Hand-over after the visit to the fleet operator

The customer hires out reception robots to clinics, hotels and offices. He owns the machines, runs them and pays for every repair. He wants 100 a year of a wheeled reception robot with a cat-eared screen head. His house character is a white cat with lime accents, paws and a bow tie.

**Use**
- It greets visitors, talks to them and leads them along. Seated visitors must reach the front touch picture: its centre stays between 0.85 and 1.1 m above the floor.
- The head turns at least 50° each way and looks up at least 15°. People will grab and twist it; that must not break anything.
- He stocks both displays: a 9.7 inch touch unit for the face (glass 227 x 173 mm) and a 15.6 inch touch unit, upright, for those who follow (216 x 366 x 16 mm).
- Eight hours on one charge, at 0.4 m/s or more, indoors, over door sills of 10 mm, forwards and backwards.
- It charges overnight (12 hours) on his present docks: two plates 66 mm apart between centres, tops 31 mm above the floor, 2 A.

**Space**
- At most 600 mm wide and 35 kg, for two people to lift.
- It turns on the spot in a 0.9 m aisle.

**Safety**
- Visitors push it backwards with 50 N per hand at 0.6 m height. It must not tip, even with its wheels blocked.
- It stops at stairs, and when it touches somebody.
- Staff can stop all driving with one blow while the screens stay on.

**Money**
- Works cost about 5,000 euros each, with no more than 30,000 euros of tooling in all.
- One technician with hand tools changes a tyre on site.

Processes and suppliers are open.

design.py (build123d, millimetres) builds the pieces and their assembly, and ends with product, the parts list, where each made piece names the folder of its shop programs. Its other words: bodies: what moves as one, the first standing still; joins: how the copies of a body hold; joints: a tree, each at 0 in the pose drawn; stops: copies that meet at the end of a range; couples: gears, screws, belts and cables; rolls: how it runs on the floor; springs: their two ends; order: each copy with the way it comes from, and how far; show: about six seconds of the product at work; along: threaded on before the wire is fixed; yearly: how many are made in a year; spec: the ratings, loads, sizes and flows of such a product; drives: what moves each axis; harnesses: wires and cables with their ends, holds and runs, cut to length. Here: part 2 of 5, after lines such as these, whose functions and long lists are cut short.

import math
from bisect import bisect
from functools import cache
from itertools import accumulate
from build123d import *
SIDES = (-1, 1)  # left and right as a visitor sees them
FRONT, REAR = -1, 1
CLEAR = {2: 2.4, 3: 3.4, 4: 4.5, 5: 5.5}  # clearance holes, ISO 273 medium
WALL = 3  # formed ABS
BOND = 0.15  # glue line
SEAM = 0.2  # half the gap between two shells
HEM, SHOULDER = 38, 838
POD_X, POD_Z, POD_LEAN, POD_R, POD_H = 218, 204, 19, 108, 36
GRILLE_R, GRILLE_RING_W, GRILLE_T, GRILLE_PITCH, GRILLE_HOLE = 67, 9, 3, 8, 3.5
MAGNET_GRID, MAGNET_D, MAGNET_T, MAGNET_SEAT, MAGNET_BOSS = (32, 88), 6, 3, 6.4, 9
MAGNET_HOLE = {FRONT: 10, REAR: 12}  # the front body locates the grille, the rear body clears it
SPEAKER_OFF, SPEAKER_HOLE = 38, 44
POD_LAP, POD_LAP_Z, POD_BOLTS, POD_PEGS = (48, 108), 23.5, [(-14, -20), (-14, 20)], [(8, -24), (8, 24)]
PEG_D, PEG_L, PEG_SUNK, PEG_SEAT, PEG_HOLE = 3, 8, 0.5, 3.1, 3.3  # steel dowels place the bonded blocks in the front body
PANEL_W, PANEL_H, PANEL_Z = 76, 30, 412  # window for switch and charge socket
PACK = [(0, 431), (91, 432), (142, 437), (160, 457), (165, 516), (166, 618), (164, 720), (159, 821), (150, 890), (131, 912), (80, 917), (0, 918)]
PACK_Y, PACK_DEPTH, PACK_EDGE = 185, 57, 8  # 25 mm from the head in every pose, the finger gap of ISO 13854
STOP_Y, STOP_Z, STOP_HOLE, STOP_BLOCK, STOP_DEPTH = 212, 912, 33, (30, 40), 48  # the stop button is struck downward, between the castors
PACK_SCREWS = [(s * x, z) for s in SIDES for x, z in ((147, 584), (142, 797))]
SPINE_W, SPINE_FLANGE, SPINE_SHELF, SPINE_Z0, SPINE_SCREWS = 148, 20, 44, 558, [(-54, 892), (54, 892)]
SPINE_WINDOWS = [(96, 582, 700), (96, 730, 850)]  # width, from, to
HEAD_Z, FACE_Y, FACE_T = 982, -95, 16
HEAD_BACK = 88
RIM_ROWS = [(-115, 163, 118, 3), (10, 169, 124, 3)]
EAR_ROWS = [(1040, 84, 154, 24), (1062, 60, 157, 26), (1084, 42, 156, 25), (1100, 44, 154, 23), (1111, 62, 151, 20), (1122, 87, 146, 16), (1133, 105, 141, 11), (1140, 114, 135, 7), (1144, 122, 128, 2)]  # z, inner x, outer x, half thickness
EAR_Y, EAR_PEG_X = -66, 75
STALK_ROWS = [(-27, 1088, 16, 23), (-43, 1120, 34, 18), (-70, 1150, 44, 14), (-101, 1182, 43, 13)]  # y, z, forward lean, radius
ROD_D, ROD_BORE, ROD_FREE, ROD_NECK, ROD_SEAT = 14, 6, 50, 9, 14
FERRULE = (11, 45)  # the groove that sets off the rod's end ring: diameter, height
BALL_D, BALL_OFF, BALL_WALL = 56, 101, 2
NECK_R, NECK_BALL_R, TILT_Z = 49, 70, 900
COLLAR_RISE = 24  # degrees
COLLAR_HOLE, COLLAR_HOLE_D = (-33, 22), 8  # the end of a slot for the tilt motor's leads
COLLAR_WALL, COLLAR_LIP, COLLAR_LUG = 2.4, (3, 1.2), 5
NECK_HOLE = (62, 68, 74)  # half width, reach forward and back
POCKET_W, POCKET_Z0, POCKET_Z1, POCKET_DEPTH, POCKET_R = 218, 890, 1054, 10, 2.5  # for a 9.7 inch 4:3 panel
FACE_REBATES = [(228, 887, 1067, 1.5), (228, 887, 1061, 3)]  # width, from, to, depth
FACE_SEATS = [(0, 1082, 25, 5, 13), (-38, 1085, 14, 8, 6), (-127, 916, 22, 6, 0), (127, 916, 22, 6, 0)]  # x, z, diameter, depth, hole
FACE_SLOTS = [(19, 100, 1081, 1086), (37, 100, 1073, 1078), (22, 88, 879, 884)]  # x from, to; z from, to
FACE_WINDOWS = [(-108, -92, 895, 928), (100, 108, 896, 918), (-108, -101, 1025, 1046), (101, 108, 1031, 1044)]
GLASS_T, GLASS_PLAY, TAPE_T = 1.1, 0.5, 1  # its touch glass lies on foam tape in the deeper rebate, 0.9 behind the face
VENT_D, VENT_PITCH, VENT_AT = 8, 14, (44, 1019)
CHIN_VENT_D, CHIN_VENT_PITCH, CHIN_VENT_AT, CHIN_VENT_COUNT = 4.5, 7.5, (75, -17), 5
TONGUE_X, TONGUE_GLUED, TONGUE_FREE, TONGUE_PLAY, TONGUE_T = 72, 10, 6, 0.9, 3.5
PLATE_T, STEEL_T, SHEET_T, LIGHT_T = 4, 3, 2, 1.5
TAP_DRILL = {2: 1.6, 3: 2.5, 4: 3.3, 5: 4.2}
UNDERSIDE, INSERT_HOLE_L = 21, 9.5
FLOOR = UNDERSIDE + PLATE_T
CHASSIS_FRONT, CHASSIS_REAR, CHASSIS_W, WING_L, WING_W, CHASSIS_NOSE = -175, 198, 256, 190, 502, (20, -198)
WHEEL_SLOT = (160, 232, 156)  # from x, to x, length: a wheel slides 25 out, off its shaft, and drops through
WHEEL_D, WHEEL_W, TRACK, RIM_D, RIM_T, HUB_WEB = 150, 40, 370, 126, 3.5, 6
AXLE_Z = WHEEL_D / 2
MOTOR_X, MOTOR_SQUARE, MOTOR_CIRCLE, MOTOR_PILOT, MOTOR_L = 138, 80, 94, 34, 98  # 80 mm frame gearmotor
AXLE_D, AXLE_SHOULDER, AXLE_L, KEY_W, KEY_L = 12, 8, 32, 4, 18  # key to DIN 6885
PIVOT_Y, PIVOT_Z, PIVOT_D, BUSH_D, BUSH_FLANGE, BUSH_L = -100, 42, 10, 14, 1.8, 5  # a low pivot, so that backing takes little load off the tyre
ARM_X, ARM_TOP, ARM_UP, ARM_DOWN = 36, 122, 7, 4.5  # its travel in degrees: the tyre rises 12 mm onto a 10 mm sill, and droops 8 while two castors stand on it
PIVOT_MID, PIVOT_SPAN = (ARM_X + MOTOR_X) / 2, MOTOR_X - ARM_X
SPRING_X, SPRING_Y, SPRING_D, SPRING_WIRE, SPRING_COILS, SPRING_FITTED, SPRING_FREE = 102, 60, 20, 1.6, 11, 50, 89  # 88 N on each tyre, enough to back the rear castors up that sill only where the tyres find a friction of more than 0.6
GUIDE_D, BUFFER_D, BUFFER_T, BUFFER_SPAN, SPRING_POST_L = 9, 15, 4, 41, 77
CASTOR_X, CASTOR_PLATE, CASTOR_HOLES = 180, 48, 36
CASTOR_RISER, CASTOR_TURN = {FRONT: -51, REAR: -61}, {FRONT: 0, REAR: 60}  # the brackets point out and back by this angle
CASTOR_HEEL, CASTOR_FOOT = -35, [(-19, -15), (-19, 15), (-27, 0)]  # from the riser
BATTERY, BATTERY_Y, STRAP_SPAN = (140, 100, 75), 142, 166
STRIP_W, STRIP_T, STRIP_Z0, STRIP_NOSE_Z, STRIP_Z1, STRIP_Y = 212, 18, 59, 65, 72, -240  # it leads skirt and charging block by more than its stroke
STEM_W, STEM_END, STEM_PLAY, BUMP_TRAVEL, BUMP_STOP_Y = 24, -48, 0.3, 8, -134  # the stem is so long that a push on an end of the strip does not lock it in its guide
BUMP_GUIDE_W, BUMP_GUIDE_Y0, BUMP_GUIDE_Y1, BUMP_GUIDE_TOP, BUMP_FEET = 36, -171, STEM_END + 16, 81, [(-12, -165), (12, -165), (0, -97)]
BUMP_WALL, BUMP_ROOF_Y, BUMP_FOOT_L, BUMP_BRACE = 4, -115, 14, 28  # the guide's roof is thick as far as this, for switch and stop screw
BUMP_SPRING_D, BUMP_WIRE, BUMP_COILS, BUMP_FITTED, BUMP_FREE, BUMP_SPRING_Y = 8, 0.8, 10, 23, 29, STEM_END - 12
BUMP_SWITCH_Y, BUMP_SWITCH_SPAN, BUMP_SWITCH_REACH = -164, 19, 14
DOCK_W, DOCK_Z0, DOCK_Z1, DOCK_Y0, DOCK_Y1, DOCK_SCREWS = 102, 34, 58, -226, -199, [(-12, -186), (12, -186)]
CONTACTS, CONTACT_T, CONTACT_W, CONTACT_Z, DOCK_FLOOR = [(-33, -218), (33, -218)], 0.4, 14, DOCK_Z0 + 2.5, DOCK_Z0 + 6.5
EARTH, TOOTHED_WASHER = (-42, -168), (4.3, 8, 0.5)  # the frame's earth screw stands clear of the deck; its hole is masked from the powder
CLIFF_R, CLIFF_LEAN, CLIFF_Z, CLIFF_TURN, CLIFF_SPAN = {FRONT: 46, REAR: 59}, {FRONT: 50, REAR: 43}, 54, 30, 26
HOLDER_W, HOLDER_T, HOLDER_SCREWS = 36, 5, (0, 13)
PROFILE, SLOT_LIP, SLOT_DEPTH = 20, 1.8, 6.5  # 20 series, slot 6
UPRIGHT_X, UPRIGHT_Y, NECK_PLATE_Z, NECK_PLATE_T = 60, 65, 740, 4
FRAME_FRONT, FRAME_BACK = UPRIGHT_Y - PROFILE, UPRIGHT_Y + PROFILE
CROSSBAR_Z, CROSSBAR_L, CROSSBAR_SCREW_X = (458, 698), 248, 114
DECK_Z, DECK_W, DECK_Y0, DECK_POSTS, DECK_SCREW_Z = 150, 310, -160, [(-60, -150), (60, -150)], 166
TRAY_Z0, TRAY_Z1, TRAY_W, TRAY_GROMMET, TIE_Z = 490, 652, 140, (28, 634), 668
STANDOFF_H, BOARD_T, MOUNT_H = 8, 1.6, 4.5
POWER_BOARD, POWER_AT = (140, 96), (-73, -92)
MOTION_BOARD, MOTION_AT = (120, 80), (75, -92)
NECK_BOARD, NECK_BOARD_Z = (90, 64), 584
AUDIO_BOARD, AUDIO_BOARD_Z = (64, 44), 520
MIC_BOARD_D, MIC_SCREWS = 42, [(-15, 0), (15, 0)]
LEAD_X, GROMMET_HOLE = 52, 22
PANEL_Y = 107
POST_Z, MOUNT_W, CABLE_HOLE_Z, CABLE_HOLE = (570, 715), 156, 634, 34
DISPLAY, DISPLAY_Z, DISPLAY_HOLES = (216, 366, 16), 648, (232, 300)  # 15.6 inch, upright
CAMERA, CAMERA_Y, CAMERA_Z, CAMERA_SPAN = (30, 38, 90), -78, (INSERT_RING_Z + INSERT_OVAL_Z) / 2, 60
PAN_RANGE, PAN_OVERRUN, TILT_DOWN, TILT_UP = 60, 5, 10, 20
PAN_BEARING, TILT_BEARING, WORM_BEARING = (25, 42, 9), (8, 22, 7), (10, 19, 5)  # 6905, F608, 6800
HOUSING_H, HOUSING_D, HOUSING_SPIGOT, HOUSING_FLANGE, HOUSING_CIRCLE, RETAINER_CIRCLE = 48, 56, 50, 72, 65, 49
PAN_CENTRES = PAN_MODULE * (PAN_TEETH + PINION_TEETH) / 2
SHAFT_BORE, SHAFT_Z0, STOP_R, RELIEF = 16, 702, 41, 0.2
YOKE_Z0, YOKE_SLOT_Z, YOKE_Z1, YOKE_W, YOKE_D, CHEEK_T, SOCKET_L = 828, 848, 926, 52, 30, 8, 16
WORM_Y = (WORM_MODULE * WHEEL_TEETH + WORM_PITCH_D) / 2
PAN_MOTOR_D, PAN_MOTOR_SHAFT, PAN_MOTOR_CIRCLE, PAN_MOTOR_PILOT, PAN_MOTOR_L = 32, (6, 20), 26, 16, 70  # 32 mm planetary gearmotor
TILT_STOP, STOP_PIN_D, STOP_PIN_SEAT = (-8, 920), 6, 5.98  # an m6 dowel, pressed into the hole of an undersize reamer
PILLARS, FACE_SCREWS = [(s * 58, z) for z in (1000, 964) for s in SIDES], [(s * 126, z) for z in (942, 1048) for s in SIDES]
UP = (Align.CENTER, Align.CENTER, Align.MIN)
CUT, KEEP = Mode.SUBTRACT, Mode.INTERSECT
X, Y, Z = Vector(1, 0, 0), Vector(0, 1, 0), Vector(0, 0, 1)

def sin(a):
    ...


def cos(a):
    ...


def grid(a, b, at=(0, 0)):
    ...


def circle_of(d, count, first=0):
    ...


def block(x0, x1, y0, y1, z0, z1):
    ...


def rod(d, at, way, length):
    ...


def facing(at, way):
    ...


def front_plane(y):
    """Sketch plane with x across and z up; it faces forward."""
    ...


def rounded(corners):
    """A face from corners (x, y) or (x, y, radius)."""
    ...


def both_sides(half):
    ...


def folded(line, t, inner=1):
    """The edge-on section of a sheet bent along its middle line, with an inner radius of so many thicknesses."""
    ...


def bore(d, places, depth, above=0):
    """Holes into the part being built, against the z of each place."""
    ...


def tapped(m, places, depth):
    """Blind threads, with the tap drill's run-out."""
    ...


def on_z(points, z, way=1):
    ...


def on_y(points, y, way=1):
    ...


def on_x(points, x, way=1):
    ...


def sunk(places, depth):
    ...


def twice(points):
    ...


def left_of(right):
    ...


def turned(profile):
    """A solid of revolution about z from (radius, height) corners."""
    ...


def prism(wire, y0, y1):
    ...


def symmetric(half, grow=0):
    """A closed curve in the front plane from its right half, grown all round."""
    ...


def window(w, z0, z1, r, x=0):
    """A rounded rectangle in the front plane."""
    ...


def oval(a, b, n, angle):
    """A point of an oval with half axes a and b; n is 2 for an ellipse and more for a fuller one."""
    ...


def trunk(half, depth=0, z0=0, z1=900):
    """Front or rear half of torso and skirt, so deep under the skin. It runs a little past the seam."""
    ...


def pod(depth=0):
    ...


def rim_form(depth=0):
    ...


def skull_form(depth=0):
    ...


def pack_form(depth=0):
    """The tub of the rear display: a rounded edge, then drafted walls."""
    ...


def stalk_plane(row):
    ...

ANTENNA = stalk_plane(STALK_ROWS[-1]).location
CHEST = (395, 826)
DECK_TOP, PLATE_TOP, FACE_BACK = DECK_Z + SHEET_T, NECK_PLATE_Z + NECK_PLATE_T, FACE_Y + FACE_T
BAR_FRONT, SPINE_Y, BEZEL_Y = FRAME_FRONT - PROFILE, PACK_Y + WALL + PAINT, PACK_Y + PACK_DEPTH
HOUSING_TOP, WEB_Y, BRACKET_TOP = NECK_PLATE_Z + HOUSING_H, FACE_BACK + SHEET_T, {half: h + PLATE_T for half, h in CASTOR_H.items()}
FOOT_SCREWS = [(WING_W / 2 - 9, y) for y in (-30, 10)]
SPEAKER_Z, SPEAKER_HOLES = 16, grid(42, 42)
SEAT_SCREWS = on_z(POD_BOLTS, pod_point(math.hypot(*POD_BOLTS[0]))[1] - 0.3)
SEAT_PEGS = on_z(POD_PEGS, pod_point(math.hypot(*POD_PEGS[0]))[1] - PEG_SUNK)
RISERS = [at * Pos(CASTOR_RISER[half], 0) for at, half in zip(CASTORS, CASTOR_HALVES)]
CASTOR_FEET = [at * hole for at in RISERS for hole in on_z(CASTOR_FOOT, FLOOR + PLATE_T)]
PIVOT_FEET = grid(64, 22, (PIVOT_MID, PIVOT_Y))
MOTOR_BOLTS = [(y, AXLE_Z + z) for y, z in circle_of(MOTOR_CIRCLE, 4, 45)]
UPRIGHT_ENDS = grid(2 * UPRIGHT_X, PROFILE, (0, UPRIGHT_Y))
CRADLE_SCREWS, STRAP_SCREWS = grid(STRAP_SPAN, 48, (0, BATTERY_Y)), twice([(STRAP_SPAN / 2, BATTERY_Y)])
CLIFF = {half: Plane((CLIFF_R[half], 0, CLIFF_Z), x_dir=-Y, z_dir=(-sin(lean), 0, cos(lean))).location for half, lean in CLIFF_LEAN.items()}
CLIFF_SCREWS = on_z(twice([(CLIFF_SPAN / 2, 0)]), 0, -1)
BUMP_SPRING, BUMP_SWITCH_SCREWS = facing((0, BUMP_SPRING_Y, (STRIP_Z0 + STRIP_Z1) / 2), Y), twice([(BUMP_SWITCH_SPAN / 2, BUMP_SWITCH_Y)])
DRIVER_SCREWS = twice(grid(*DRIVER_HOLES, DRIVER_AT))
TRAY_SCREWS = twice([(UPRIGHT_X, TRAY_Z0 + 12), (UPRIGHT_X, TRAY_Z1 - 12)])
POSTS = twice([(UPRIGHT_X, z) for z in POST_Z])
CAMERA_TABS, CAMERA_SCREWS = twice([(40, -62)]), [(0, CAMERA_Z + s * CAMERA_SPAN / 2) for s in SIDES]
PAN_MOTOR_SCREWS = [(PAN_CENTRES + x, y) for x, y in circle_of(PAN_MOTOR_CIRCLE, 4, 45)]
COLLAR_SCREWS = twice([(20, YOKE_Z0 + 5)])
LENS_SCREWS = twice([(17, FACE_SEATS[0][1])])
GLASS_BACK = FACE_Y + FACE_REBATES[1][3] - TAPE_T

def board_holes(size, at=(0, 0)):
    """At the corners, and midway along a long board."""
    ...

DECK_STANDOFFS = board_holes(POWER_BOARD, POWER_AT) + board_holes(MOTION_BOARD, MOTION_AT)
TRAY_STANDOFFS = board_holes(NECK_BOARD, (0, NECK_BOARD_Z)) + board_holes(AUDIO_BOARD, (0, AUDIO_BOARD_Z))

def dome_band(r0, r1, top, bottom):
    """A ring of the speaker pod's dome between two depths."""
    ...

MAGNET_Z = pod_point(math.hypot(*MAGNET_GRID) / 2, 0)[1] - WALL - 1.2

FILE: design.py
def make_grille():
    """Four bosses reach through the body shells; their magnets hold it to those of the speaker seat."""
    rows = range(-10, 11)
    holes = [(GRILLE_PITCH * (i + j % 2 / 2), GRILLE_PITCH * cos(30) * (j + 0.5)) for i in rows for j in rows]
    holes = [h for h in holes if math.hypot(*h) < GRILLE_R - 5 and all(math.dist(h, seat) > 7 for seat in grid(*MAGNET_GRID))]
    with BuildPart() as p:
        add(dome_band(0, GRILLE_R + 6, -SEAM - GRILLE_T, -SEAM))
        Cylinder(GRILLE_R + 5, 4 * POD_H, mode=KEEP)
        bore(GRILLE_HOLE, on_z(holes, POD_H + 5), 22)
        add([rod(MAGNET_BOSS, (x, y, MAGNET_Z), Z, WALL + 3) for x, y in grid(*MAGNET_GRID)])
        bore(MAGNET_SEAT, on_z(grid(*MAGNET_GRID), MAGNET_Z, -1), MAGNET_T)
    return p.part


def make_grille_ring():
    with BuildPart() as p:
        add(dome_band(GRILLE_R, GRILLE_R + GRILLE_RING_W, -SEAM - GRILLE_T - 1.6, -SEAM))
        add(dome_band(GRILLE_R - 2, GRILLE_R + 7, -SEAM - GRILLE_T - 0.1, 1) & rod(2 * GRILLE_R + 10.4, (0, 0, 0), Z, 2 * POD_H), mode=CUT)
    return p.part


def make_speaker_seat():
    """Pegged and bonded in the front body. It laps under the rear body, which is screwed to it behind the grille."""
    magnets = on_z(grid(*MAGNET_GRID), MAGNET_Z)
    with BuildPart() as p:
        with BuildSketch(Plane((SPEAKER_OFF, 0, SPEAKER_Z))):
            RectangleRounded(54, 54, 6)
        extrude(amount=POD_H)
        with BuildSketch(Plane.XY.offset(POD_LAP_Z)):
            RectangleRounded(*POD_LAP, 8)
        extrude(amount=POD_H)
        add(Rot(0, 0, 180) * pod(WALL + BOND), mode=KEEP)
        bore(PEG_SEAT, SEAT_PEGS, PEG_L)
        bore(SPEAKER_HOLE + 2, [Pos(SPEAKER_OFF, 0, POD_H)], POD_H)
        bore(MAGNET_HOLE[REAR], magnets, 0, WALL)
        bore(MAGNET_SEAT, magnets, MAGNET_T)
        bore(4, SEAT_SCREWS, POD_H)
        bore(2.3, on_z([(SPEAKER_OFF + x, y) for x, y in SPEAKER_HOLES], SPEAKER_Z, -1), 7.5)
    return p.part


def make_front_strip():
    """The bumper. Its stem slides in the guide, and after 1.5 mm its vane breaks the beam of the switch.
    The other 6.5 mm stop the robot from the 0.15 m/s at which it creeps once its sonars find something within 0.5 m."""
    half, vane = STRIP_W / 2, BUMP_SWITCH_Y - BUMP_SWITCH_REACH + 0.5
    with BuildPart() as p:
        with BuildSketch(Plane.XY.offset(STRIP_NOSE_Z)):
            with BuildLine():
                outer = ThreePointArc((-half, STRIP_Y + 11), (0, STRIP_Y), (half, STRIP_Y + 11))
                inner = ThreePointArc((-half, STRIP_Y + 11 + STRIP_T), (0, STRIP_Y + STRIP_T), (half, STRIP_Y + 11 + STRIP_T))
                Line(outer @ 0, inner @ 0)
                Line(outer @ 1, inner @ 1)
            make_face()
        extrude(amount=STRIP_Z1 - STRIP_NOSE_Z, dir=Z)
        fillet(p.edges().filter_by(Axis.Z), 2)
        with BuildSketch(Plane.XY.offset(STRIP_Z0)):
            add(rounded(both_sides([(76, STRIP_Y + STRIP_T), (76, STRIP_Y + STRIP_T + 4), (STEM_W / 2, vane - 12, 8), (STEM_W / 2, STEM_END, 2)])))
        extrude(amount=STRIP_Z1 - STRIP_Z0)
        add(block(-1.2, 1.2, vane - 10, vane, STRIP_Z1, BUMP_GUIDE_TOP + 7))
        bore(5, on_z([(0, BUMP_STOP_Y)], STRIP_Z1), INSERT_HOLE_L)
        bore(BUMP_SPRING_D + 0.6, [BUMP_SPRING], 0, BUMP_FITTED)
    return p.part


def make_bumper_guide():
    """The stem's end stops on the back wall; the head of a screw in the roof's slot keeps it from coming out."""
    half, room = BUMP_GUIDE_W / 2, STEM_W / 2 + STEM_PLAY
    low, high, rear_foot, gap = STRIP_Z0 - BUMP_WALL, STRIP_Z1 + BUMP_WALL, BUMP_FEET[2][1] - BUMP_FOOT_L / 2, 2 * BUMP_FEET[1][0] - half
    with BuildPart() as p:
        add(block(-half, half, BUMP_GUIDE_Y0, BUMP_GUIDE_Y1, low, BUMP_GUIDE_TOP))
        fillet(p.edges().filter_by(Axis.Y).group_by(Axis.Z)[-1], 3)
        extrude(Plane.YZ * rounded([(BUMP_ROOF_Y, BUMP_GUIDE_TOP), (BUMP_ROOF_Y + BUMP_GUIDE_TOP - high, high), (BUMP_GUIDE_Y1, high), (BUMP_GUIDE_Y1, BUMP_GUIDE_TOP)]), half, both=True, mode=CUT)
        for y in (BUMP_GUIDE_Y0, rear_foot):
            extrude(Plane.YZ * rounded([(y, FLOOR), (y + BUMP_FOOT_L, FLOOR), (y + BUMP_FOOT_L + BUMP_BRACE, low), (y, low)]), half, both=True)
        add(block(-gap, gap, BUMP_GUIDE_Y0, rear_foot, FLOOR, low), mode=CUT)  # a front leg for each screw
        add(block(-room, room, BUMP_GUIDE_Y0, STEM_END + BUMP_TRAVEL, STRIP_Z0 - STEM_PLAY, STRIP_Z1 + STEM_PLAY), mode=CUT)
        with BuildSketch(Plane((0, BUMP_STOP_Y + BUMP_TRAVEL / 2 + 0.5, BUMP_GUIDE_TOP))):
            SlotOverall(BUMP_TRAVEL + 8, 8, rotation=90)
        extrude(amount=STRIP_Z1 - BUMP_GUIDE_TOP, mode=CUT)
        add(block(-2.5, 2.5, BUMP_GUIDE_Y0, BUMP_GUIDE_Y0 + 3, STRIP_Z1, BUMP_GUIDE_TOP), mode=CUT)  # room for the vane
        bore(BUMP_SPRING_D + 0.6, [BUMP_SPRING], 0, BUMP_FITTED)
        bore(2.3, on_z(BUMP_SWITCH_SCREWS, BUMP_GUIDE_TOP), 7.5)
        bore(5, on_z(BUMP_FEET, FLOOR, -1), INSERT_HOLE_L)
    return p.part


def make_charging_block():
    half = DOCK_W / 2
    with BuildPart() as p:
        extrude(Plane.YZ * rounded([(DOCK_Y0, DOCK_Z0, 2), (DOCK_Y1, DOCK_Z0), (DOCK_Y1, DOCK_Z1), (DOCK_Y0 + 3, DOCK_Z1), (DOCK_Y0, DOCK_Z1 - 9)]), half - 4.6, both=True)
        cheek = rounded([(DOCK_Y0 - 4, DOCK_Z0 + 4, 6), (DOCK_Y1, DOCK_Z0 + 4), (DOCK_Y1, DOCK_Z1), (DOCK_Y0 - 4, DOCK_Z1, 2)])
        for s in SIDES:
            extrude(Plane.YZ.offset(s * half) * cheek, 3.4, X * -s)
            add(facing((s * half, DOCK_Y0 + 2, DOCK_Z1 - 10), X * s) * turned([(0, 0), (3.5, 0), (3.5, 1), (2.5, 2), (0, 2)]))
        add(block(1 - half, half - 1, DOCK_Y0 + 8, DOCK_Y1, DOCK_Z0 + 4, DOCK_Z1 - 4))  # joins the cheeks behind their gaps
        add(block(-CHASSIS_NOSE[0], CHASSIS_NOSE[0], DOCK_Y1 - 1, DOCK_Y1 + 21, FLOOR, DOCK_FLOOR))
        add(block(-half + 10, half - 10, DOCK_Y0 + 9, DOCK_Y1, DOCK_FLOOR, DOCK_Z1), mode=CUT)
        add([block(s * 12, s * (half - 10), DOCK_Y0 + wall, DOCK_Y1, DOCK_FLOOR, top) for s in SIDES for wall, top in ((2, DOCK_Z1 - 9), (5, DOCK_Z1))], mode=CUT)
        add(block(-5.6, 5.6, DOCK_Y0 - 1, DOCK_Y0 + 4, DOCK_Z1 - 2.8, DOCK_Z1))  # hood over the window
        add(block(-5.6, 5.6, DOCK_Y0, DOCK_Y1, 43, DOCK_Z1 - 2.8), mode=CUT)
        add([block(x - CONTACT_W / 2 - 0.3, x + CONTACT_W / 2 + 0.3, y - 4.5, DOCK_Y1, DOCK_Z0, CONTACT_Z) for x, y in CONTACTS], mode=CUT)  # sinks the leaves' roots and screws
        bore(CLEAR[3], on_z(CONTACTS, CONTACT_Z, -1), 5)
        bore(5, on_z(DOCK_SCREWS, FLOOR, -1), INSERT_HOLE_L)
    return p.part


def make_charging_contact():
    """A trailing leaf that rides up 3 mm onto the dock's plate, 31 mm over the floor, and presses on it with 3 N."""
    with BuildPart() as p:
        extrude(Plane.YZ * folded([(-4, -CONTACT_T / 2), (4.5, -CONTACT_T / 2), (32, -8.3), (36, -7.3)], CONTACT_T, 2), CONTACT_W / 2, both=True)
        bore(CLEAR[3], [Pos()], 1)
    return p.part


def make_rear_housing():
    with BuildPart() as p:
        add(pack_form() & block(-200, 200, PACK_Y - 1, BEZEL_Y, 400, 1000))
        add(pack_form(WALL), mode=CUT)
        bore(CLEAR[4], on_y(PACK_SCREWS + SPINE_SCREWS, PACK_Y, -1), WALL)
        bore(STOP_HOLE, on_z([(0, STOP_Y)], PACK[-1][1] + 1), 8)
        bore(CLEAR[5], on_y(POSTS, PACK_Y, -1), WALL)
        bore(CABLE_HOLE, on_y([(0, CABLE_HOLE_Z)], PACK_Y, -1), WALL)
    return p.part


def make_display_spine():
    """A channel inside the rear housing, screwed to the four display posts. It carries the bezel's top, and the stop button on its shelf."""
    t, x, y, z = SHEET_T, (SPINE_W - SHEET_T) / 2, SPINE_Y + SHEET_T / 2, STOP_Z - SHEET_T / 2
    with BuildPart() as p:
        extrude(Pos(0, 0, SPINE_Z0) * folded(both_sides([(x, SPINE_Y + SPINE_FLANGE), (x, y)]), t), STOP_Z - 4 * t - SPINE_Z0)
        extrude(Plane.YZ * folded([(y, z - 5 * t), (y, z), (SPINE_Y + SPINE_SHELF, z)], t, 2), SPINE_W / 2 - 4 * t, both=True)
        fillet(p.edges().filter_by(Axis.Z).group_by(Axis.Y)[-1], 8)
        add([prism(window(*size, 12), SPINE_Y, SPINE_Y + t) for size in SPINE_WINDOWS], mode=CUT)
        bore(CLEAR[5], on_y(POSTS, SPINE_Y, -1), t)
        bore(CLEAR[4], on_y(SPINE_SCREWS, SPINE_Y, -1), t)
        bore(22.3, on_z([(0, STOP_Y)], STOP_Z), t)  # IEC 60947-5-1, 22 mm
    return p.part


def make_rear_bezel():
    with BuildPart() as p:
        add(prism(symmetric(PACK, 1.1 - WALL), BEZEL_Y - WALL, BEZEL_Y))
        add(prism(window(DISPLAY[0] - 18, DISPLAY_Z - DISPLAY[1] / 2 + 9, DISPLAY_Z + DISPLAY[1] / 2 - 9, 3), PACK_Y, BEZEL_Y), mode=CUT)
        bore(CLEAR[4], on_y(PACK_SCREWS + SPINE_SCREWS + grid(*DISPLAY_HOLES, (0, DISPLAY_Z)), BEZEL_Y), WALL)
        add([prism(window(4, 640, 740, 4, x), PACK_Y, BEZEL_Y) for x in (-146, -136, 136, 146)], mode=CUT)
    return p.part


def make_housing_mount():
    z0, z1 = POST_Z[0] - 20, POST_Z[1] + 20
    with BuildPart() as p:
        add(prism(window(MOUNT_W, z0, z1, 18), 80, PACK_Y))
        add(prism(window(MOUNT_W - 5, z0 + 2.5, z1 - 2.5, 15.5), 80, PACK_Y - 2), mode=CUT)
        add(prism(window(MOUNT_W - 18, z0 + 9, z1 - 9, 9), 80, PACK_Y), mode=CUT)
        add(trunk(REAR, -0.8, *CHEST), mode=CUT)
    return p.part


# ---------------------------------------------------------------- head covers
def neck_hole(half):
    return Face(Wire([Edge.make_ellipse(NECK_HOLE[1 if half == FRONT else 2], NECK_HOLE[0], Plane((0, 0, SHOULDER), x_dir=Y * -half, z_dir=Z))]))


EAR_PEGS = on_z(twice([(EAR_PEG_X, EAR_Y)]), 1099)
STALK_FOOT = on_z([(0, -32)], 1104)
TONGUES = [Pos(0, 0, HEAD_Z) * Rot(0, s * 90, 0) for s in SIDES]
CHIN_VENTS = on_z(twice([(CHIN_VENT_AT[0] + k * CHIN_VENT_PITCH, CHIN_VENT_AT[1]) for k in range(CHIN_VENT_COUNT)]), 860, -1)


def make_head_rim():
    with BuildPart() as p:
        add(rim_form() & block(-200, 200, FACE_Y, -SEAM, 800, 1200))
        add(rim_form(WALL), mode=CUT)
        extrude(neck_hole(FRONT), 70, Z, mode=CUT)
        bore(8, EAR_PEGS, 9, 3)
        bore(18, STALK_FOOT, 9, 3)
        bore(CHIN_VENT_D, CHIN_VENTS, 20)
    return p.part


def make_rim_tongue():
    """Bonded inside the rim; the head shell slides over its free edge."""
    with BuildPart() as p, Locations(TONGUES[1].inverse()):
        add(rim_form(WALL + BOND) & block(TONGUE_X, 200, -TONGUE_GLUED, -1, 800, 1200))
        add(rim_form(WALL + TONGUE_PLAY) & block(TONGUE_X, 200, -1, TONGUE_FREE, 800, 1200))
        add(rim_form(WALL + TONGUE_PLAY + TONGUE_T), mode=CUT)
    return p.part


def skull_vents():
    return on_y([(11 * i, HEAD_Z + 6 + 11 * j) for i in range(-3, 4) for j in (-1, 0, 1, 2)], HEAD_BACK)


def make_head_shell():
    with BuildPart() as p:
        add(skull_form() & block(-200, 200, SEAM, 100, 800, 1200))
        add(skull_form(WALL), mode=CUT)
        extrude(neck_hole(REAR), 80, Z, mode=CUT)
        bore(CLEAR[4], on_y(PILLARS, HEAD_BACK), WALL)
        bore(5, skull_vents(), WALL)
    return p.part


def face_slot(x0, x1, z0, z1):
    return window(x1 - x0, z0, z1, 2.2, (x0 + x1) / 2)


def face_reliefs():
    return [(window(POCKET_W + 12, POCKET_Z0 + 1, POCKET_Z1, 7), 3), *((window(30, 956, 1030, 7, s * 135), FACE_T - 4) for s in SIDES)]


def make_face_carrier():
    share = (FACE_Y - RIM_ROWS[0][0]) / (RIM_ROWS[1][0] - RIM_ROWS[0][0])
    _, a, b, n = (u + (v - u) * share for u, v in zip(*RIM_ROWS))
    edge = symmetric([(x, HEAD_Z + z) for x, z in (oval(a, b, n, t) for t in range(0, 181, 9))], -WALL - 0.1)
    with BuildPart() as p:
        add(prism(edge, FACE_Y, FACE_BACK))
        for w, z0, z1, depth in FACE_REBATES + [(POCKET_W, POCKET_Z0, POCKET_Z1, POCKET_DEPTH)]:
            add(prism(window(w, z0, z1, POCKET_R), FACE_Y, FACE_Y + depth), mode=CUT)
        for x, z, d, depth, hole in FACE_SEATS:
            bore(d, on_y([(x, z)], FACE_Y, -1), depth)
            if hole:
                bore(hole, on_y([(x, z)], FACE_Y, -1), FACE_T)
        add([prism(face_slot(*s), FACE_Y, FACE_Y + POCKET_DEPTH) for s in FACE_SLOTS], mode=CUT)
        add([prism(face_slot(*s), FACE_Y, FACE_BACK) for s in FACE_WINDOWS], mode=CUT)
        with BuildSketch(front_plane(FACE_BACK)):
            with Locations(VENT_AT), GridLocations(VENT_PITCH, VENT_PITCH, 7, 3):
                Circle(VENT_D / 2)
        extrude(amount=FACE_T, mode=CUT)
        add([prism(wire, FACE_BACK - depth, FACE_BACK) for wire, depth in face_reliefs()], mode=CUT)
        bore(5, on_y(FACE_SCREWS, FACE_BACK), 8)
        bore(1.7, on_y(LENS_SCREWS, FACE_BACK), 6)
    return p.part


def glass_edge():
    w, z0, z1, _ = FACE_REBATES[1]
    return window(w - 2 * GLASS_PLAY, z0 + GLASS_PLAY, z1 - GLASS_PLAY, POCKET_R)


def make_face_tape():
    """A frame of double-sided acrylic foam tape; it holds the touch glass and lets the ABS grow under it."""
    with BuildPart() as p:
        add(prism(glass_edge(), GLASS_BACK, GLASS_BACK + TAPE_T))
        add(prism(window(POCKET_W, POCKET_Z0, POCKET_Z1, POCKET_R), GLASS_BACK, GLASS_BACK + TAPE_T), mode=CUT)
    return p.part

@cache
def make_right_ear():
    with BuildPart() as p:
        add(Solid.make_loft([Wire([Edge.make_ellipse((b - a) / 2, t, Plane(((a + b) / 2, EAR_Y, z)))]) for z, a, b, t in EAR_ROWS]))
        add(rim_form(-SEAM - BOND), mode=CUT)
        add(EAR_PEGS[1] * rod(7.7, (0, 0, 3), -Z, 10))
    return p.part


def make_left_ear():
    return left_of(make_right_ear())


def make_antenna_stalk():
    with BuildPart() as p:
        add(Solid.make_loft([Wire.make_circle(row[3], stalk_plane(row)) for row in STALK_ROWS]))
        add(rim_form(-SEAM - BOND), mode=CUT)
        add(STALK_FOOT[0] * rod(17.7, (0, 0, 1), -Z, 8))
        add(Solid.make_loft([Wire.make_circle(4.5, stalk_plane(row)) for row in STALK_ROWS]), mode=CUT)
        bore(ROD_D + 0.2, [ANTENNA], ROD_SEAT, 1)
    return p.part


ROD_TOP = BALL_OFF - BALL_D / 2 + 4
ROD_PROFILE = [(ROD_BORE / 2, -ROD_SEAT), (ROD_D / 2 - 0.5, -ROD_SEAT), (ROD_D / 2, 0.5 - ROD_SEAT), (ROD_D / 2, 10),
               (6, FERRULE[1]), (FERRULE[0] / 2, FERRULE[1]), (FERRULE[0] / 2, FERRULE[1] + 1), (6, FERRULE[1] + 1), (6, ROD_FREE), (ROD_NECK / 2, ROD_FREE + 2),
               (ROD_NECK / 2, ROD_TOP - 0.5), (ROD_NECK / 2 - 0.5, ROD_TOP), (ROD_BORE / 2, ROD_TOP)]


def lathe_part(profile):
    with BuildPart() as p:
        with BuildSketch(Plane.XZ):
            Polygon(*profile, align=None)
        revolve(axis=Axis.Z)
    return p.part


def make_antenna_rod():
    return lathe_part(ROD_PROFILE)


def make_ball_cup():
    """The lower half of the microphone ball, with its sound openings."""
    r = BALL_D / 2
    with BuildPart() as p:
        Sphere(r)
        Sphere(r - BALL_WALL, mode=CUT)
        split(bisect_by=Plane.XY, keep=Keep.BOTTOM)
        add(turned([(r - 3.4, -1), (r - 1.6, -4), (r - 1.6, 0), (r - 2.2, 0), (r - 2.2, 4.5), (r - 3.4, 4.5)]))  # lip
        add(turned([(r - 2.3, 1.8), (r - 1.6, 2.4), (r - 1.6, 2.8), (r - 2.3, 4.4)]) & block(-4, 4, -r, r, 0, 5))  # two beads
        add(rod(13, (0, 0, 5 - r), -Z, 17))
        add([rod(5, (x, y, -2), -Z, 19) for x, y in MIC_SCREWS])
        for turn in range(15, 360, 60):
            with BuildSketch(Plane(Rot(0, 0, turn) * Rot(0, 124, 0)).offset(r - 4)):
                Ellipse(3.5, 8)
            extrude(amount=6, mode=CUT)
        bore(ROD_NECK + 0.2, [facing((0, 0, -r - 12), -Z)], 16)
        Hole(ROD_BORE / 2)
        bore(1.7, on_z(MIC_SCREWS, -2), 7)
    return p.part


def make_ball_cap():
    """It goes oval to pass the two beads of the cup, and pulls off for service."""
    r = BALL_D / 2 - BALL_WALL
    with BuildPart() as p:
        Sphere(BALL_D / 2)
        Sphere(r, mode=CUT)
        add(turned([(0, -1), (r, -1), (r, 1.95), (r + 0.6, 2.45), (r + 0.6, 3), (r, 4.4), (r, 4.8), (0, 4.8)]), mode=CUT)
        split(bisect_by=Plane.XY)
    return p.part


def collar_form(depth, z0):
    """Neck and ball from z0 upward, so deep under their skin."""
    with BuildPart() as p:
        add(rod(2 * (NECK_R - depth), (0, 0, z0), Z, TILT_Z - z0))
        with Locations((0, 0, TILT_Z)):
            Sphere(NECK_BALL_R - depth)
    return p.part


def collar_half(half):
    """The collar pans with the head, whose opening slides over its ball as it tilts. The ball rises at the back, so that it closes the opening at a full nod.
    Each half is screwed to its face of the yoke through two holes that the body's top covers, and comes off along y."""
    with BuildPart() as p:
        add(collar_form(0, YOKE_Z0 - 3))
        add(collar_form(COLLAR_WALL, YOKE_Z0), mode=CUT)
        extrude(Plane.YZ * rounded([(-80, TILT_Z - 2), (0, TILT_Z - 2), (80 * cos(COLLAR_RISE), TILT_Z + 80 * sin(COLLAR_RISE)), (80, TILT_Z + 80), (-80, TILT_Z + 80)]), 80, both=True, mode=CUT)
        add(block(-80, 80, half * SEAM, half * 80, 800, 1000), mode=KEEP)
        add([block(x - 4.5, x + 4.5, half * YOKE_D / 2, half * (YOKE_D / 2 + COLLAR_LUG), YOKE_Z0, z + 5) for x, z in COLLAR_SCREWS])
        with BuildSketch(Plane.XY.offset(YOKE_Z0)):
            with Locations((0, WORM_Y / 2)):
                SlotCenterToCenter(WORM_Y, 30, rotation=90)
            if half == REAR:
                with Locations((COLLAR_HOLE[0], 0)):
                    SlotCenterToCenter(2 * COLLAR_HOLE[1], COLLAR_HOLE_D, rotation=90)
        extrude(amount=-3, mode=CUT)
        bore(CLEAR[3], on_y(COLLAR_SCREWS, half * (YOKE_D / 2 + COLLAR_LUG), half), COLLAR_LUG)
        bore(6.5, on_y(COLLAR_SCREWS, half * NECK_R, half), 12)
    return p.part


def make_neck_collar():
    return collar_half(FRONT)


def make_rear_collar():
    """Its lips lie inside the front half. With it off, the worm drive unbolts and comes out to the rear."""
    reach, t = COLLAR_LIP
    with BuildPart() as p:
        for depth, y0, y1 in ((COLLAR_WALL + 0.3, -reach, 1), (COLLAR_WALL / 2, 1, 1 + reach)):
            add(collar_form(depth, YOKE_Z0) & block(-80, 80, y0, y1, TILT_Z - 40, TILT_Z - 5))
        add(collar_form(COLLAR_WALL + 0.3 + t, YOKE_Z0), mode=CUT)
        add(collar_half(REAR))
    return p.part


# ---------------------------------------------------------------- chassis and drives
def make_chassis_plate():
    a, c, d = CHASSIS_W / 2, WING_W / 2, WING_L / 2
    x0, x1, slot = WHEEL_SLOT
    outer, inner = ((RISERS[3] * Pos(2, s * (CASTOR_PLATE / 2 + 2))).position for s in SIDES)  # a horn runs out under each rear bracket
    slope = sin(CASTOR_TURN[REAR]) / cos(CASTOR_TURN[REAR])
    with BuildPart() as p:
        with BuildSketch(Plane.XY.offset(UNDERSIDE)):
            add(rounded(both_sides([(*CHASSIS_NOSE, 4), (CHASSIS_NOSE[0], CHASSIS_FRONT, 3), (a, CHASSIS_FRONT, 5), (a, -d, 10), (c, -d, 30), (c, d, 30), (a, d, 10),
                                    (a, outer.Y - (outer.X - a) * slope, 10), (outer.X, outer.Y, 3), (inner.X, inner.Y, 3), (inner.X - (inner.Y - CHASSIS_REAR) / slope, CHASSIS_REAR, 14)])))
            with Locations(*twice([((x0 + x1) / 2, 0)])):
                RectangleRounded(x1 - x0, slot, 8, mode=CUT)
            with Locations(*twice([(MOTOR_X - 24, 23)])):  # the gearhead dips in here at full droop
                RectangleRounded(64, 46, 4, mode=CUT)
            with Locations((0, -45)):  # air for the motors
                RectangleRounded(120, 56, 20, mode=CUT)
            with Locations((0, BATTERY_Y)):  # the cradle covers this one
                RectangleRounded(110, 76, 12, mode=CUT)
        extrude(amount=PLATE_T)
        bore(CLEAR[5], on_z(UPRIGHT_ENDS + twice([(SPRING_X, SPRING_Y)]), FLOOR), PLATE_T)
        bore(CLEAR[4], on_z(DECK_POSTS + BUMP_FEET + DOCK_SCREWS, FLOOR), PLATE_T)
        bore(5, on_z(twice(FOOT_SCREWS), FLOOR), PLATE_T)
        bore(4, sunk(CASTOR_FEET, PLATE_T) + on_z(twice(PIVOT_FEET) + CRADLE_SCREWS + STRAP_SCREWS + [EARTH], FLOOR), PLATE_T)
    return p.part


def make_castor_bracket(half=FRONT):
    riser, top, turn = CASTOR_RISER[half], BRACKET_TOP[half], 90 - CLIFF_TURN - CASTOR_TURN[half]
    low, high = FLOOR + PLATE_T / 2, top - PLATE_T / 2
    with BuildPart() as p:
        extrude(Plane.XZ * folded([(riser + CASTOR_HEEL, low), (riser, low), (riser, high), (CASTOR_PLATE / 2 + 1, high)], PLATE_T), CASTOR_PLATE / 2 + 1, both=True)
        fillet(p.edges().filter_by(Axis.Z).group_by(Axis.X)[-1], 5)
        bore(CLEAR[4], on_z([(riser + x, y) for x, y in CASTOR_FOOT], FLOOR + PLATE_T), PLATE_T)
        bore(4, on_z(grid(CASTOR_HOLES, CASTOR_HOLES), top), PLATE_T)
        bore(3, on_z(sorted({(r * cos(turn), s * r * sin(turn)) for r in HOLDER_SCREWS for s in SIDES}), top), PLATE_T)
    return p.part


def make_rear_castor_bracket():
    return make_castor_bracket(REAR)


def make_sensor_holder(half=FRONT):
    """A fork on the castor's bracket that holds the stair sensor outside the wheel's sweep; x points away from the swivel axis."""
    low, high = (tuple((CLIFF[half] * Pos(0, s * 6, 2)).position)[::2] for s in SIDES)
    r, seat, top = CLIFF_R[half], BRACKET_TOP[half], BRACKET_TOP[half] + HOLDER_T
    with BuildPart() as p:
        extrude(Plane.XZ * rounded([low, high, (r - 2, top, 3), (-6, top), (-6, seat), (r - 11.5, seat), (r - 11.5, 56)]), HOLDER_W / 2, both=True)
        add(block(r - 25, r + 14, -9.5, 9.5, 0, top), mode=CUT)
        if half == REAR:  # room for the tips of the castor's screws
            bore(6, on_z(grid(CASTOR_HOLES, CASTOR_HOLES)[2:], top), HOLDER_T)
        bore(CLEAR[3], on_z([(x, 0) for x in HOLDER_SCREWS], top), HOLDER_T)
        bore(2.3, [CLIFF[half] * at for at in CLIFF_SCREWS], 10.5)
    return p.part


def make_rear_sensor_holder():
    return make_sensor_holder(REAR)


def make_pivot_bracket():
    x, low = PIVOT_SPAN / 2 - BUSH_FLANGE - 0.4 - STEEL_T / 2, FLOOR + STEEL_T / 2
    with BuildPart() as p:
        extrude(Plane.XZ * folded([(-x, PIVOT_Z + 13), (-x, low), (x, low), (x, PIVOT_Z + 13)], STEEL_T), 18, both=True)
        fillet(p.edges().filter_by(Axis.X).group_by(Axis.Z)[-1], 10)
        bore(PIVOT_D, on_x([(0, PIVOT_Z)], PIVOT_SPAN / 2), PIVOT_SPAN)
        bore(CLEAR[4], on_z([(x - PIVOT_MID, y - PIVOT_Y) for x, y in PIVOT_FEET], FLOOR + STEEL_T), STEEL_T)
    return p.part


@cache
def make_right_swing_arm():
    """A channel over the gearmotor: both legs ride on the pivot pin, the outer one carries the gearhead, the tail takes the spring."""
    t, nose, tail, foot = STEEL_T, PIVOT_Y - 15, SPRING_Y + 23, AXLE_Z - 41
    with BuildPart() as p:
        extrude(front_plane(tail) * folded([(ARM_X - t / 2, foot), (ARM_X - t / 2, ARM_TOP - t / 2), (MOTOR_X + t / 2, ARM_TOP - t / 2), (MOTOR_X + t / 2, foot)], t), tail - nose)
        extrude(rounded([(0, nose), (150, nose), (150, 42), (SPRING_X + 18, 42, 4), (SPRING_X + 18, tail, 8), (SPRING_X - 24, tail, 8), (SPRING_X - 24, PIVOT_Y + 60, 10), (52, PIVOT_Y + 23, 4), (0, PIVOT_Y + 23)]), 150, mode=KEEP)
        extrude(Plane.YZ * rounded([(nose - 1, 150), (nose - 1, PIVOT_Z + 5), (nose + 1, PIVOT_Z - 13, 10), (PIVOT_Y + 10, PIVOT_Z - 13, 10), (PIVOT_Y + 30, foot, 10), (tail + 1, foot), (tail + 1, 150)]), 150, mode=KEEP)
        bore(BUSH_D, on_x([(PIVOT_Y, PIVOT_Z)], 150), 150)
        bore(MOTOR_PILOT + 0.3, on_x([(0, AXLE_Z)], MOTOR_X + t), t)
        bore(CLEAR[5], on_x(MOTOR_BOLTS, MOTOR_X + t), t)
        with BuildSketch(Plane.XY.offset(ARM_TOP)):
            with Locations((SPRING_X, SPRING_Y + 2.5)):
                SlotOverall(GUIDE_D + 19, GUIDE_D + 1.5, rotation=90)
            with Locations((MOTOR_X - 29, -25)):
                RectangleRounded(30, 90, 10)
        extrude(amount=-t, mode=CUT)
    return p.part


def make_left_swing_arm():
    return left_of(make_right_swing_arm())


CLIP_X = PIVOT_SPAN / 2 + BUSH_L + 0.5
PIN_HALF = [(5, CLIP_X), (4, CLIP_X), (4, CLIP_X + 1.05), (5, CLIP_X + 1.05), (5, CLIP_X + 3), (4.3, CLIP_X + 4), (0, CLIP_X + 4)]  # groove to DIN 6799
PIN_PROFILE = [(min(r, PIVOT_D / 2 - 0.025), s * z) for s in SIDES for r, z in PIN_HALF[::s]]
BUSH_PROFILE = [(PIVOT_D / 2, -BUSH_FLANGE), (9, -BUSH_FLANGE), (9, 0), (BUSH_D / 2 + 0.02, 0), (BUSH_D / 2 + 0.02, BUSH_L - 0.8), (BUSH_D / 2 - 0.4, BUSH_L), (PIVOT_D / 2, BUSH_L)]
HUB_BOSS = TRACK / 2 - WHEEL_W / 2 - MOTOR_X - AXLE_SHOULDER
HUB_PROFILE = [(AXLE_D / 2, -HUB_BOSS), (14, -HUB_BOSS), (15, 1 - HUB_BOSS), (15, -3), (18, 0), (RIM_D / 2 - 1, 0), (RIM_D / 2, 1), (RIM_D / 2, WHEEL_W - 1), (RIM_D / 2 - 1, WHEEL_W),
               (RIM_D / 2 - RIM_T, WHEEL_W), (RIM_D / 2 - RIM_T, HUB_WEB + 2), (RIM_D / 2 - RIM_T - 2, HUB_WEB), (AXLE_D / 2, HUB_WEB)]
GUIDE_L = ARM_TOP + SPRING_FITTED - FLOOR - SPRING_POST_L
GUIDE_PROFILE = [(CLEAR[5] / 2, 0), (GUIDE_D / 2 - 0.5, 0), (GUIDE_D / 2, 0.5), (GUIDE_D / 2, BUFFER_SPAN + BUFFER_T), (7.7, BUFFER_SPAN + BUFFER_T), (7.7, GUIDE_L), (11, GUIDE_L), (11, GUIDE_L + 3), (CLEAR[5] / 2, GUIDE_L + 3)]


def make_pivot_pin():
    return lathe_part(PIN_PROFILE)


def make_pivot_bush():
    return lathe_part(BUSH_PROFILE)


def make_wheel_hub():
    with BuildPart() as p:
        add(lathe_part(HUB_PROFILE))
        add(block(0, AXLE_D / 2 + 1.8, -KEY_W / 2, KEY_W / 2, -HUB_BOSS, HUB_WEB), mode=CUT)
        bore(24, on_z(circle_of(76, 6), HUB_WEB), HUB_WEB)
    return p.part


def make_spring_guide():
    return lathe_part(GUIDE_PROFILE)


def post_profile(d, length):
    return [(0, 0), (d / 2 - 0.5, 0), (d / 2, 0.5), (d / 2, length - 0.5), (d / 2 - 0.5, length), (0, length)]


def post(d, length, m):
    """A round spacer, tapped at both ends."""
    with BuildPart() as p:
        add(lathe_part(post_profile(d, length)))
        tapped(m, [facing((0, 0, 0), -Z), Pos(0, 0, length)], 2 * m + 3)
    return p.part


SPRING_POST, DECK_POST = (16, SPRING_POST_L, 5), (12, DECK_Z - FLOOR, 4)
HEAD_PILLAR, BEZEL_POST = (10, HEAD_BACK - WALL - FACE_BACK - SHEET_T - 0.1, 4), (10, PACK_DEPTH - 2 * WALL - 0.1, 4)
SPINE_POST = (10, BEZEL_POST[1] - SHEET_T, 4)


def make_spring_post():
    return post(*SPRING_POST)


def make_deck_post():
    return post(*DECK_POST)


def make_head_pillar():
    return post(*HEAD_PILLAR)


def make_bezel_post():
    return post(*BEZEL_POST)


def make_spine_post():
    return post(*SPINE_POST)


def tube(inner, outer, length):
    with BuildPart() as p:
        Cylinder(outer / 2, length, align=UP)
        Hole(inner / 2)
    return p.part


def make_drive_spring():
    return tube(SPRING_D - 2 * SPRING_WIRE, SPRING_D, SPRING_FITTED)  # a compression coil, drawn as its envelope at the fitted length


def make_bumper_spring():
    return tube(BUMP_SPRING_D - 2 * BUMP_WIRE, BUMP_SPRING_D, BUMP_FITTED)  # a compression coil, drawn as its envelope at the fitted length


def make_travel_buffer():
    return tube(GUIDE_D - 0.6, BUFFER_D, BUFFER_T)


def make_battery_cradle():
    y, low = BATTERY[1] / 2 + 0.5 + LIGHT_T / 2, FLOOR + LIGHT_T / 2
    with BuildPart() as p:
        extrude(Plane.YZ * folded([(BATTERY_Y - y, FLOOR + 30), (BATTERY_Y - y, low), (BATTERY_Y + y, low), (BATTERY_Y + y, FLOOR + 30)], LIGHT_T), 60, both=True)
        with BuildSketch(Plane((0, BATTERY_Y, FLOOR))):
            RectangleRounded(STRAP_SPAN + 16, 66, 4)
        extrude(amount=LIGHT_T)
        bore(CLEAR[4], on_z(CRADLE_SCREWS + STRAP_SCREWS, FLOOR + LIGHT_T), LIGHT_T)
    return p.part


def make_battery_strap():
    x, low = BATTERY[0] / 2 + 0.5 + LIGHT_T / 2, FLOOR + 1.5 * LIGHT_T
    with BuildPart() as p:
        extrude(front_plane(BATTERY_Y) * folded(both_sides([(STRAP_SPAN / 2 + 8, low), (x, low), (x, low + BATTERY[2])]), LIGHT_T), 15, both=True)
        bore(5, on_z(STRAP_SCREWS, FLOOR + 2 * LIGHT_T), LIGHT_T)
    return p.part


# ---------------------------------------------------------------- frame and boards
def profile_face(cells):
    """A slotted aluminium profile of one or two 20 mm cells along y."""
    half = PROFILE / 2
    slot = rounded(both_sides([(3.1, half + 1), (3.1, half - SLOT_LIP), (5.3, half - SLOT_LIP), (5.3, half - 3.6), (2.4, half - SLOT_DEPTH)]))
    with BuildSketch(mode=Mode.PRIVATE) as s:
        RectangleRounded(PROFILE, PROFILE * cells, 1.5)
        for k in range(cells):
            with Locations((0, PROFILE * (k - (cells - 1) / 2))):
                Circle(TAP_DRILL[5] / 2, mode=CUT)
                for turn in [90, 270] + [180] * (k == 0) + [0] * (k == cells - 1):
                    add(slot, rotation=turn, mode=CUT)
        if cells == 2:
            RectangleRounded(16, 6, 1, mode=CUT)
    return s.sketch.face()


def make_upright():
    length = NECK_PLATE_Z - FLOOR
    with BuildPart() as p:
        extrude(profile_face(2), length)
        ends = [(0, s * PROFILE / 2) for s in SIDES]
        bore(5, on_z(ends, length) + on_z(ends, 0, -1), 16)
    return p.part


def make_crossbar():
    with BuildPart() as p:
        extrude(profile_face(1), CROSSBAR_L / 2, both=True)
        bore(CLEAR[5], on_y([(0, s * x) for s in SIDES for x in (UPRIGHT_X, CROSSBAR_SCREW_X)], PROFILE / 2), PROFILE)
    return p.part


def make_deck():
    mid, y = DECK_Z + SHEET_T / 2, FRAME_FRONT - SHEET_T / 2
    with BuildPart() as p:
        extrude(Plane.YZ * folded([(DECK_Y0, mid), (y, mid), (y, DECK_SCREW_Z + 10)], SHEET_T), DECK_W / 2, both=True)
        fillet(p.edges().filter_by(Axis.Z).group_by(Axis.Y)[0], 24)
        bore(CLEAR[4], on_z(DECK_POSTS, DECK_TOP), SHEET_T)
        bore(4.2, on_z(DECK_STANDOFFS + DRIVER_SCREWS, DECK_TOP), SHEET_T)
        bore(GROMMET_HOLE, on_z(twice([(LEAD_X, 0)]), DECK_TOP), SHEET_T)
        bore(CLEAR[5], on_y(twice([(UPRIGHT_X, DECK_SCREW_Z)]), FRAME_FRONT), SHEET_T)
    return p.part


def make_board_tray():
    """Its tongue holds the neck's harness under the pan axis."""
    y = FRAME_FRONT - SHEET_T / 2
    with BuildPart() as p:
        add(prism(window(TRAY_W, TRAY_Z0, TRAY_Z1, 5), FRAME_FRONT - SHEET_T, FRAME_FRONT))
        extrude(Plane.YZ * folded([(y, TRAY_Z1 - 5), (y, TIE_Z - 8), (6, TIE_Z - 8), (6, TIE_Z + 9)], SHEET_T), 6, both=True)
        bore(GROMMET_HOLE, on_y([TRAY_GROMMET], FRAME_FRONT), SHEET_T)
        bore(CLEAR[5], on_y(TRAY_SCREWS, FRAME_FRONT), SHEET_T)
        bore(4.2, on_y(TRAY_STANDOFFS, FRAME_FRONT), SHEET_T)
    return p.part


def make_switch_panel():
    low, high = FRAME_BACK + SHEET_T / 2, PANEL_Y - SHEET_T / 2
    with BuildPart() as p:
        extrude(Pos(0, 0, PANEL_Z) * folded(both_sides([(UPRIGHT_X + 10, low), (46, low), (46, high)]), SHEET_T), 20, both=True)
        bore(6, on_y(twice([(UPRIGHT_X, PANEL_Z)]), FRAME_BACK + SHEET_T), SHEET_T)
        bore(8.2, on_y([(18, PANEL_Z)], PANEL_Y), SHEET_T)
        with Locations((-15, PANEL_Y, PANEL_Z)):
            Box(19.2, 6, 12.9, mode=CUT)  # rocker switch cut-out
    return p.part


def make_camera_bracket():
    """It hangs from the neck plate by two tabs, carries the depth camera and blacks out the open top of the slot."""
    y = CAMERA_Y + SHEET_T / 2
    with BuildPart() as p:
        extrude(front_plane(y) * rounded(both_sides([(20, CAMERA_Z - CAMERA_SPAN / 2 - 10, 4), (48, 660, 20), (48, 735), (32, 735), (32, 730, 1.4), (29, 730, 1.4), (29, 792, 8)])), SHEET_T / 2, both=True)
        for x, tab in CAMERA_TABS:
            extrude(Plane.YZ.offset(x) * folded([(y, 734), (y, PLATE_TOP + SHEET_T / 2), (tab + 7, PLATE_TOP + SHEET_T / 2)], SHEET_T), 8, both=True)
        bore(CLEAR[4], on_z(CAMERA_TABS, PLATE_TOP + SHEET_T), SHEET_T)
        bore(CLEAR[3], on_y(CAMERA_SCREWS, CAMERA_Y, -1), SHEET_T)
        bore(20, on_y([(0, CAMERA_Z)], CAMERA_Y, -1), SHEET_T)
    return p.part


def circuit_board(size):
    with BuildPart() as p:
        with BuildSketch():
            Rectangle(*size)
            with Locations(*board_holes(size)):
                Circle(1.6, mode=CUT)
        extrude(amount=BOARD_T)
    return p.part


def make_power_board():
    return circuit_board(POWER_BOARD)


def make_motion_board():
    return circuit_board(MOTION_BOARD)


def make_neck_board():
    return circuit_board(NECK_BOARD)


def make_audio_board():
    return circuit_board(AUDIO_BOARD)


def make_microphone_board():
    with BuildPart() as p:
        Cylinder(MIC_BOARD_D / 2, BOARD_T, align=UP)
        bore(2.4, on_z(MIC_SCREWS, BOARD_T), BOARD_T)
    return p.part


# ---------------------------------------------------------------- neck
def make_neck_plate():
    reach = PAN_RANGE + PAN_OVERRUN - 1
    with BuildPart() as p:
        with BuildSketch(Plane.XY.offset(NECK_PLATE_Z)):
            add(rounded(both_sides([(50, -71, 6), (81, -25, 10), (81, 30, 10), (71, FRAME_BACK, 5)])))
            Circle(HOUSING_SPIGOT / 2 + 0.15, mode=CUT)
            SlotArc(Edge.make_circle(STOP_R, start_angle=180 - reach, end_angle=180 + reach), STOP_PIN_D + 1, mode=CUT)  # its ends are the hard stops
            with Locations((0, UPRIGHT_Y + 4)):
                RectangleRounded(70, 14, 5, mode=CUT)
        extrude(amount=NECK_PLATE_T)
        for d, points in ((CLEAR[5], UPRIGHT_ENDS), (3, circle_of(HOUSING_CIRCLE, 4, 45)), (4, CAMERA_TABS), (PAN_MOTOR_PILOT + 0.1, [(PAN_CENTRES, 0)])):
            bore(d, on_z(points, PLATE_TOP), NECK_PLATE_T)
        with Locations(*on_z(PAN_MOTOR_SCREWS, NECK_PLATE_Z, -1)):
            CounterSinkHole(CLEAR[3] / 2, 3.36, NECK_PLATE_T, 90)
    return p.part


SEAT_R, SEAT_W = PAN_BEARING[1] / 2, PAN_BEARING[2]
RELIEF_Z0, RELIEF_Z1 = SEAT_W + 3, HOUSING_H - SEAT_W - 1  # bore and shaft are eased between the two bearings
HOUSING_PROFILE = [(HOUSING_SPIGOT / 2 - 0.5, 0), (HOUSING_SPIGOT / 2, 0.5), (HOUSING_SPIGOT / 2, NECK_PLATE_T), (HOUSING_FLANGE / 2, NECK_PLATE_T), (HOUSING_FLANGE / 2, NECK_PLATE_T + 4),
                   (HOUSING_D / 2, NECK_PLATE_T + 4), (HOUSING_D / 2, HOUSING_H), (SEAT_R + 0.5, HOUSING_H), (SEAT_R, HOUSING_H - 0.5),
                   (SEAT_R, RELIEF_Z1), (SEAT_R + RELIEF, RELIEF_Z1), (SEAT_R + RELIEF, RELIEF_Z0), (SEAT_R, RELIEF_Z0), (SEAT_R, 2), (SEAT_R - 2, 2), (SEAT_R - 2, 0)]
JOURNAL, SHAFT_TOP = PAN_BEARING[0] / 2, YOKE_Z0 + SOCKET_L - 0.5
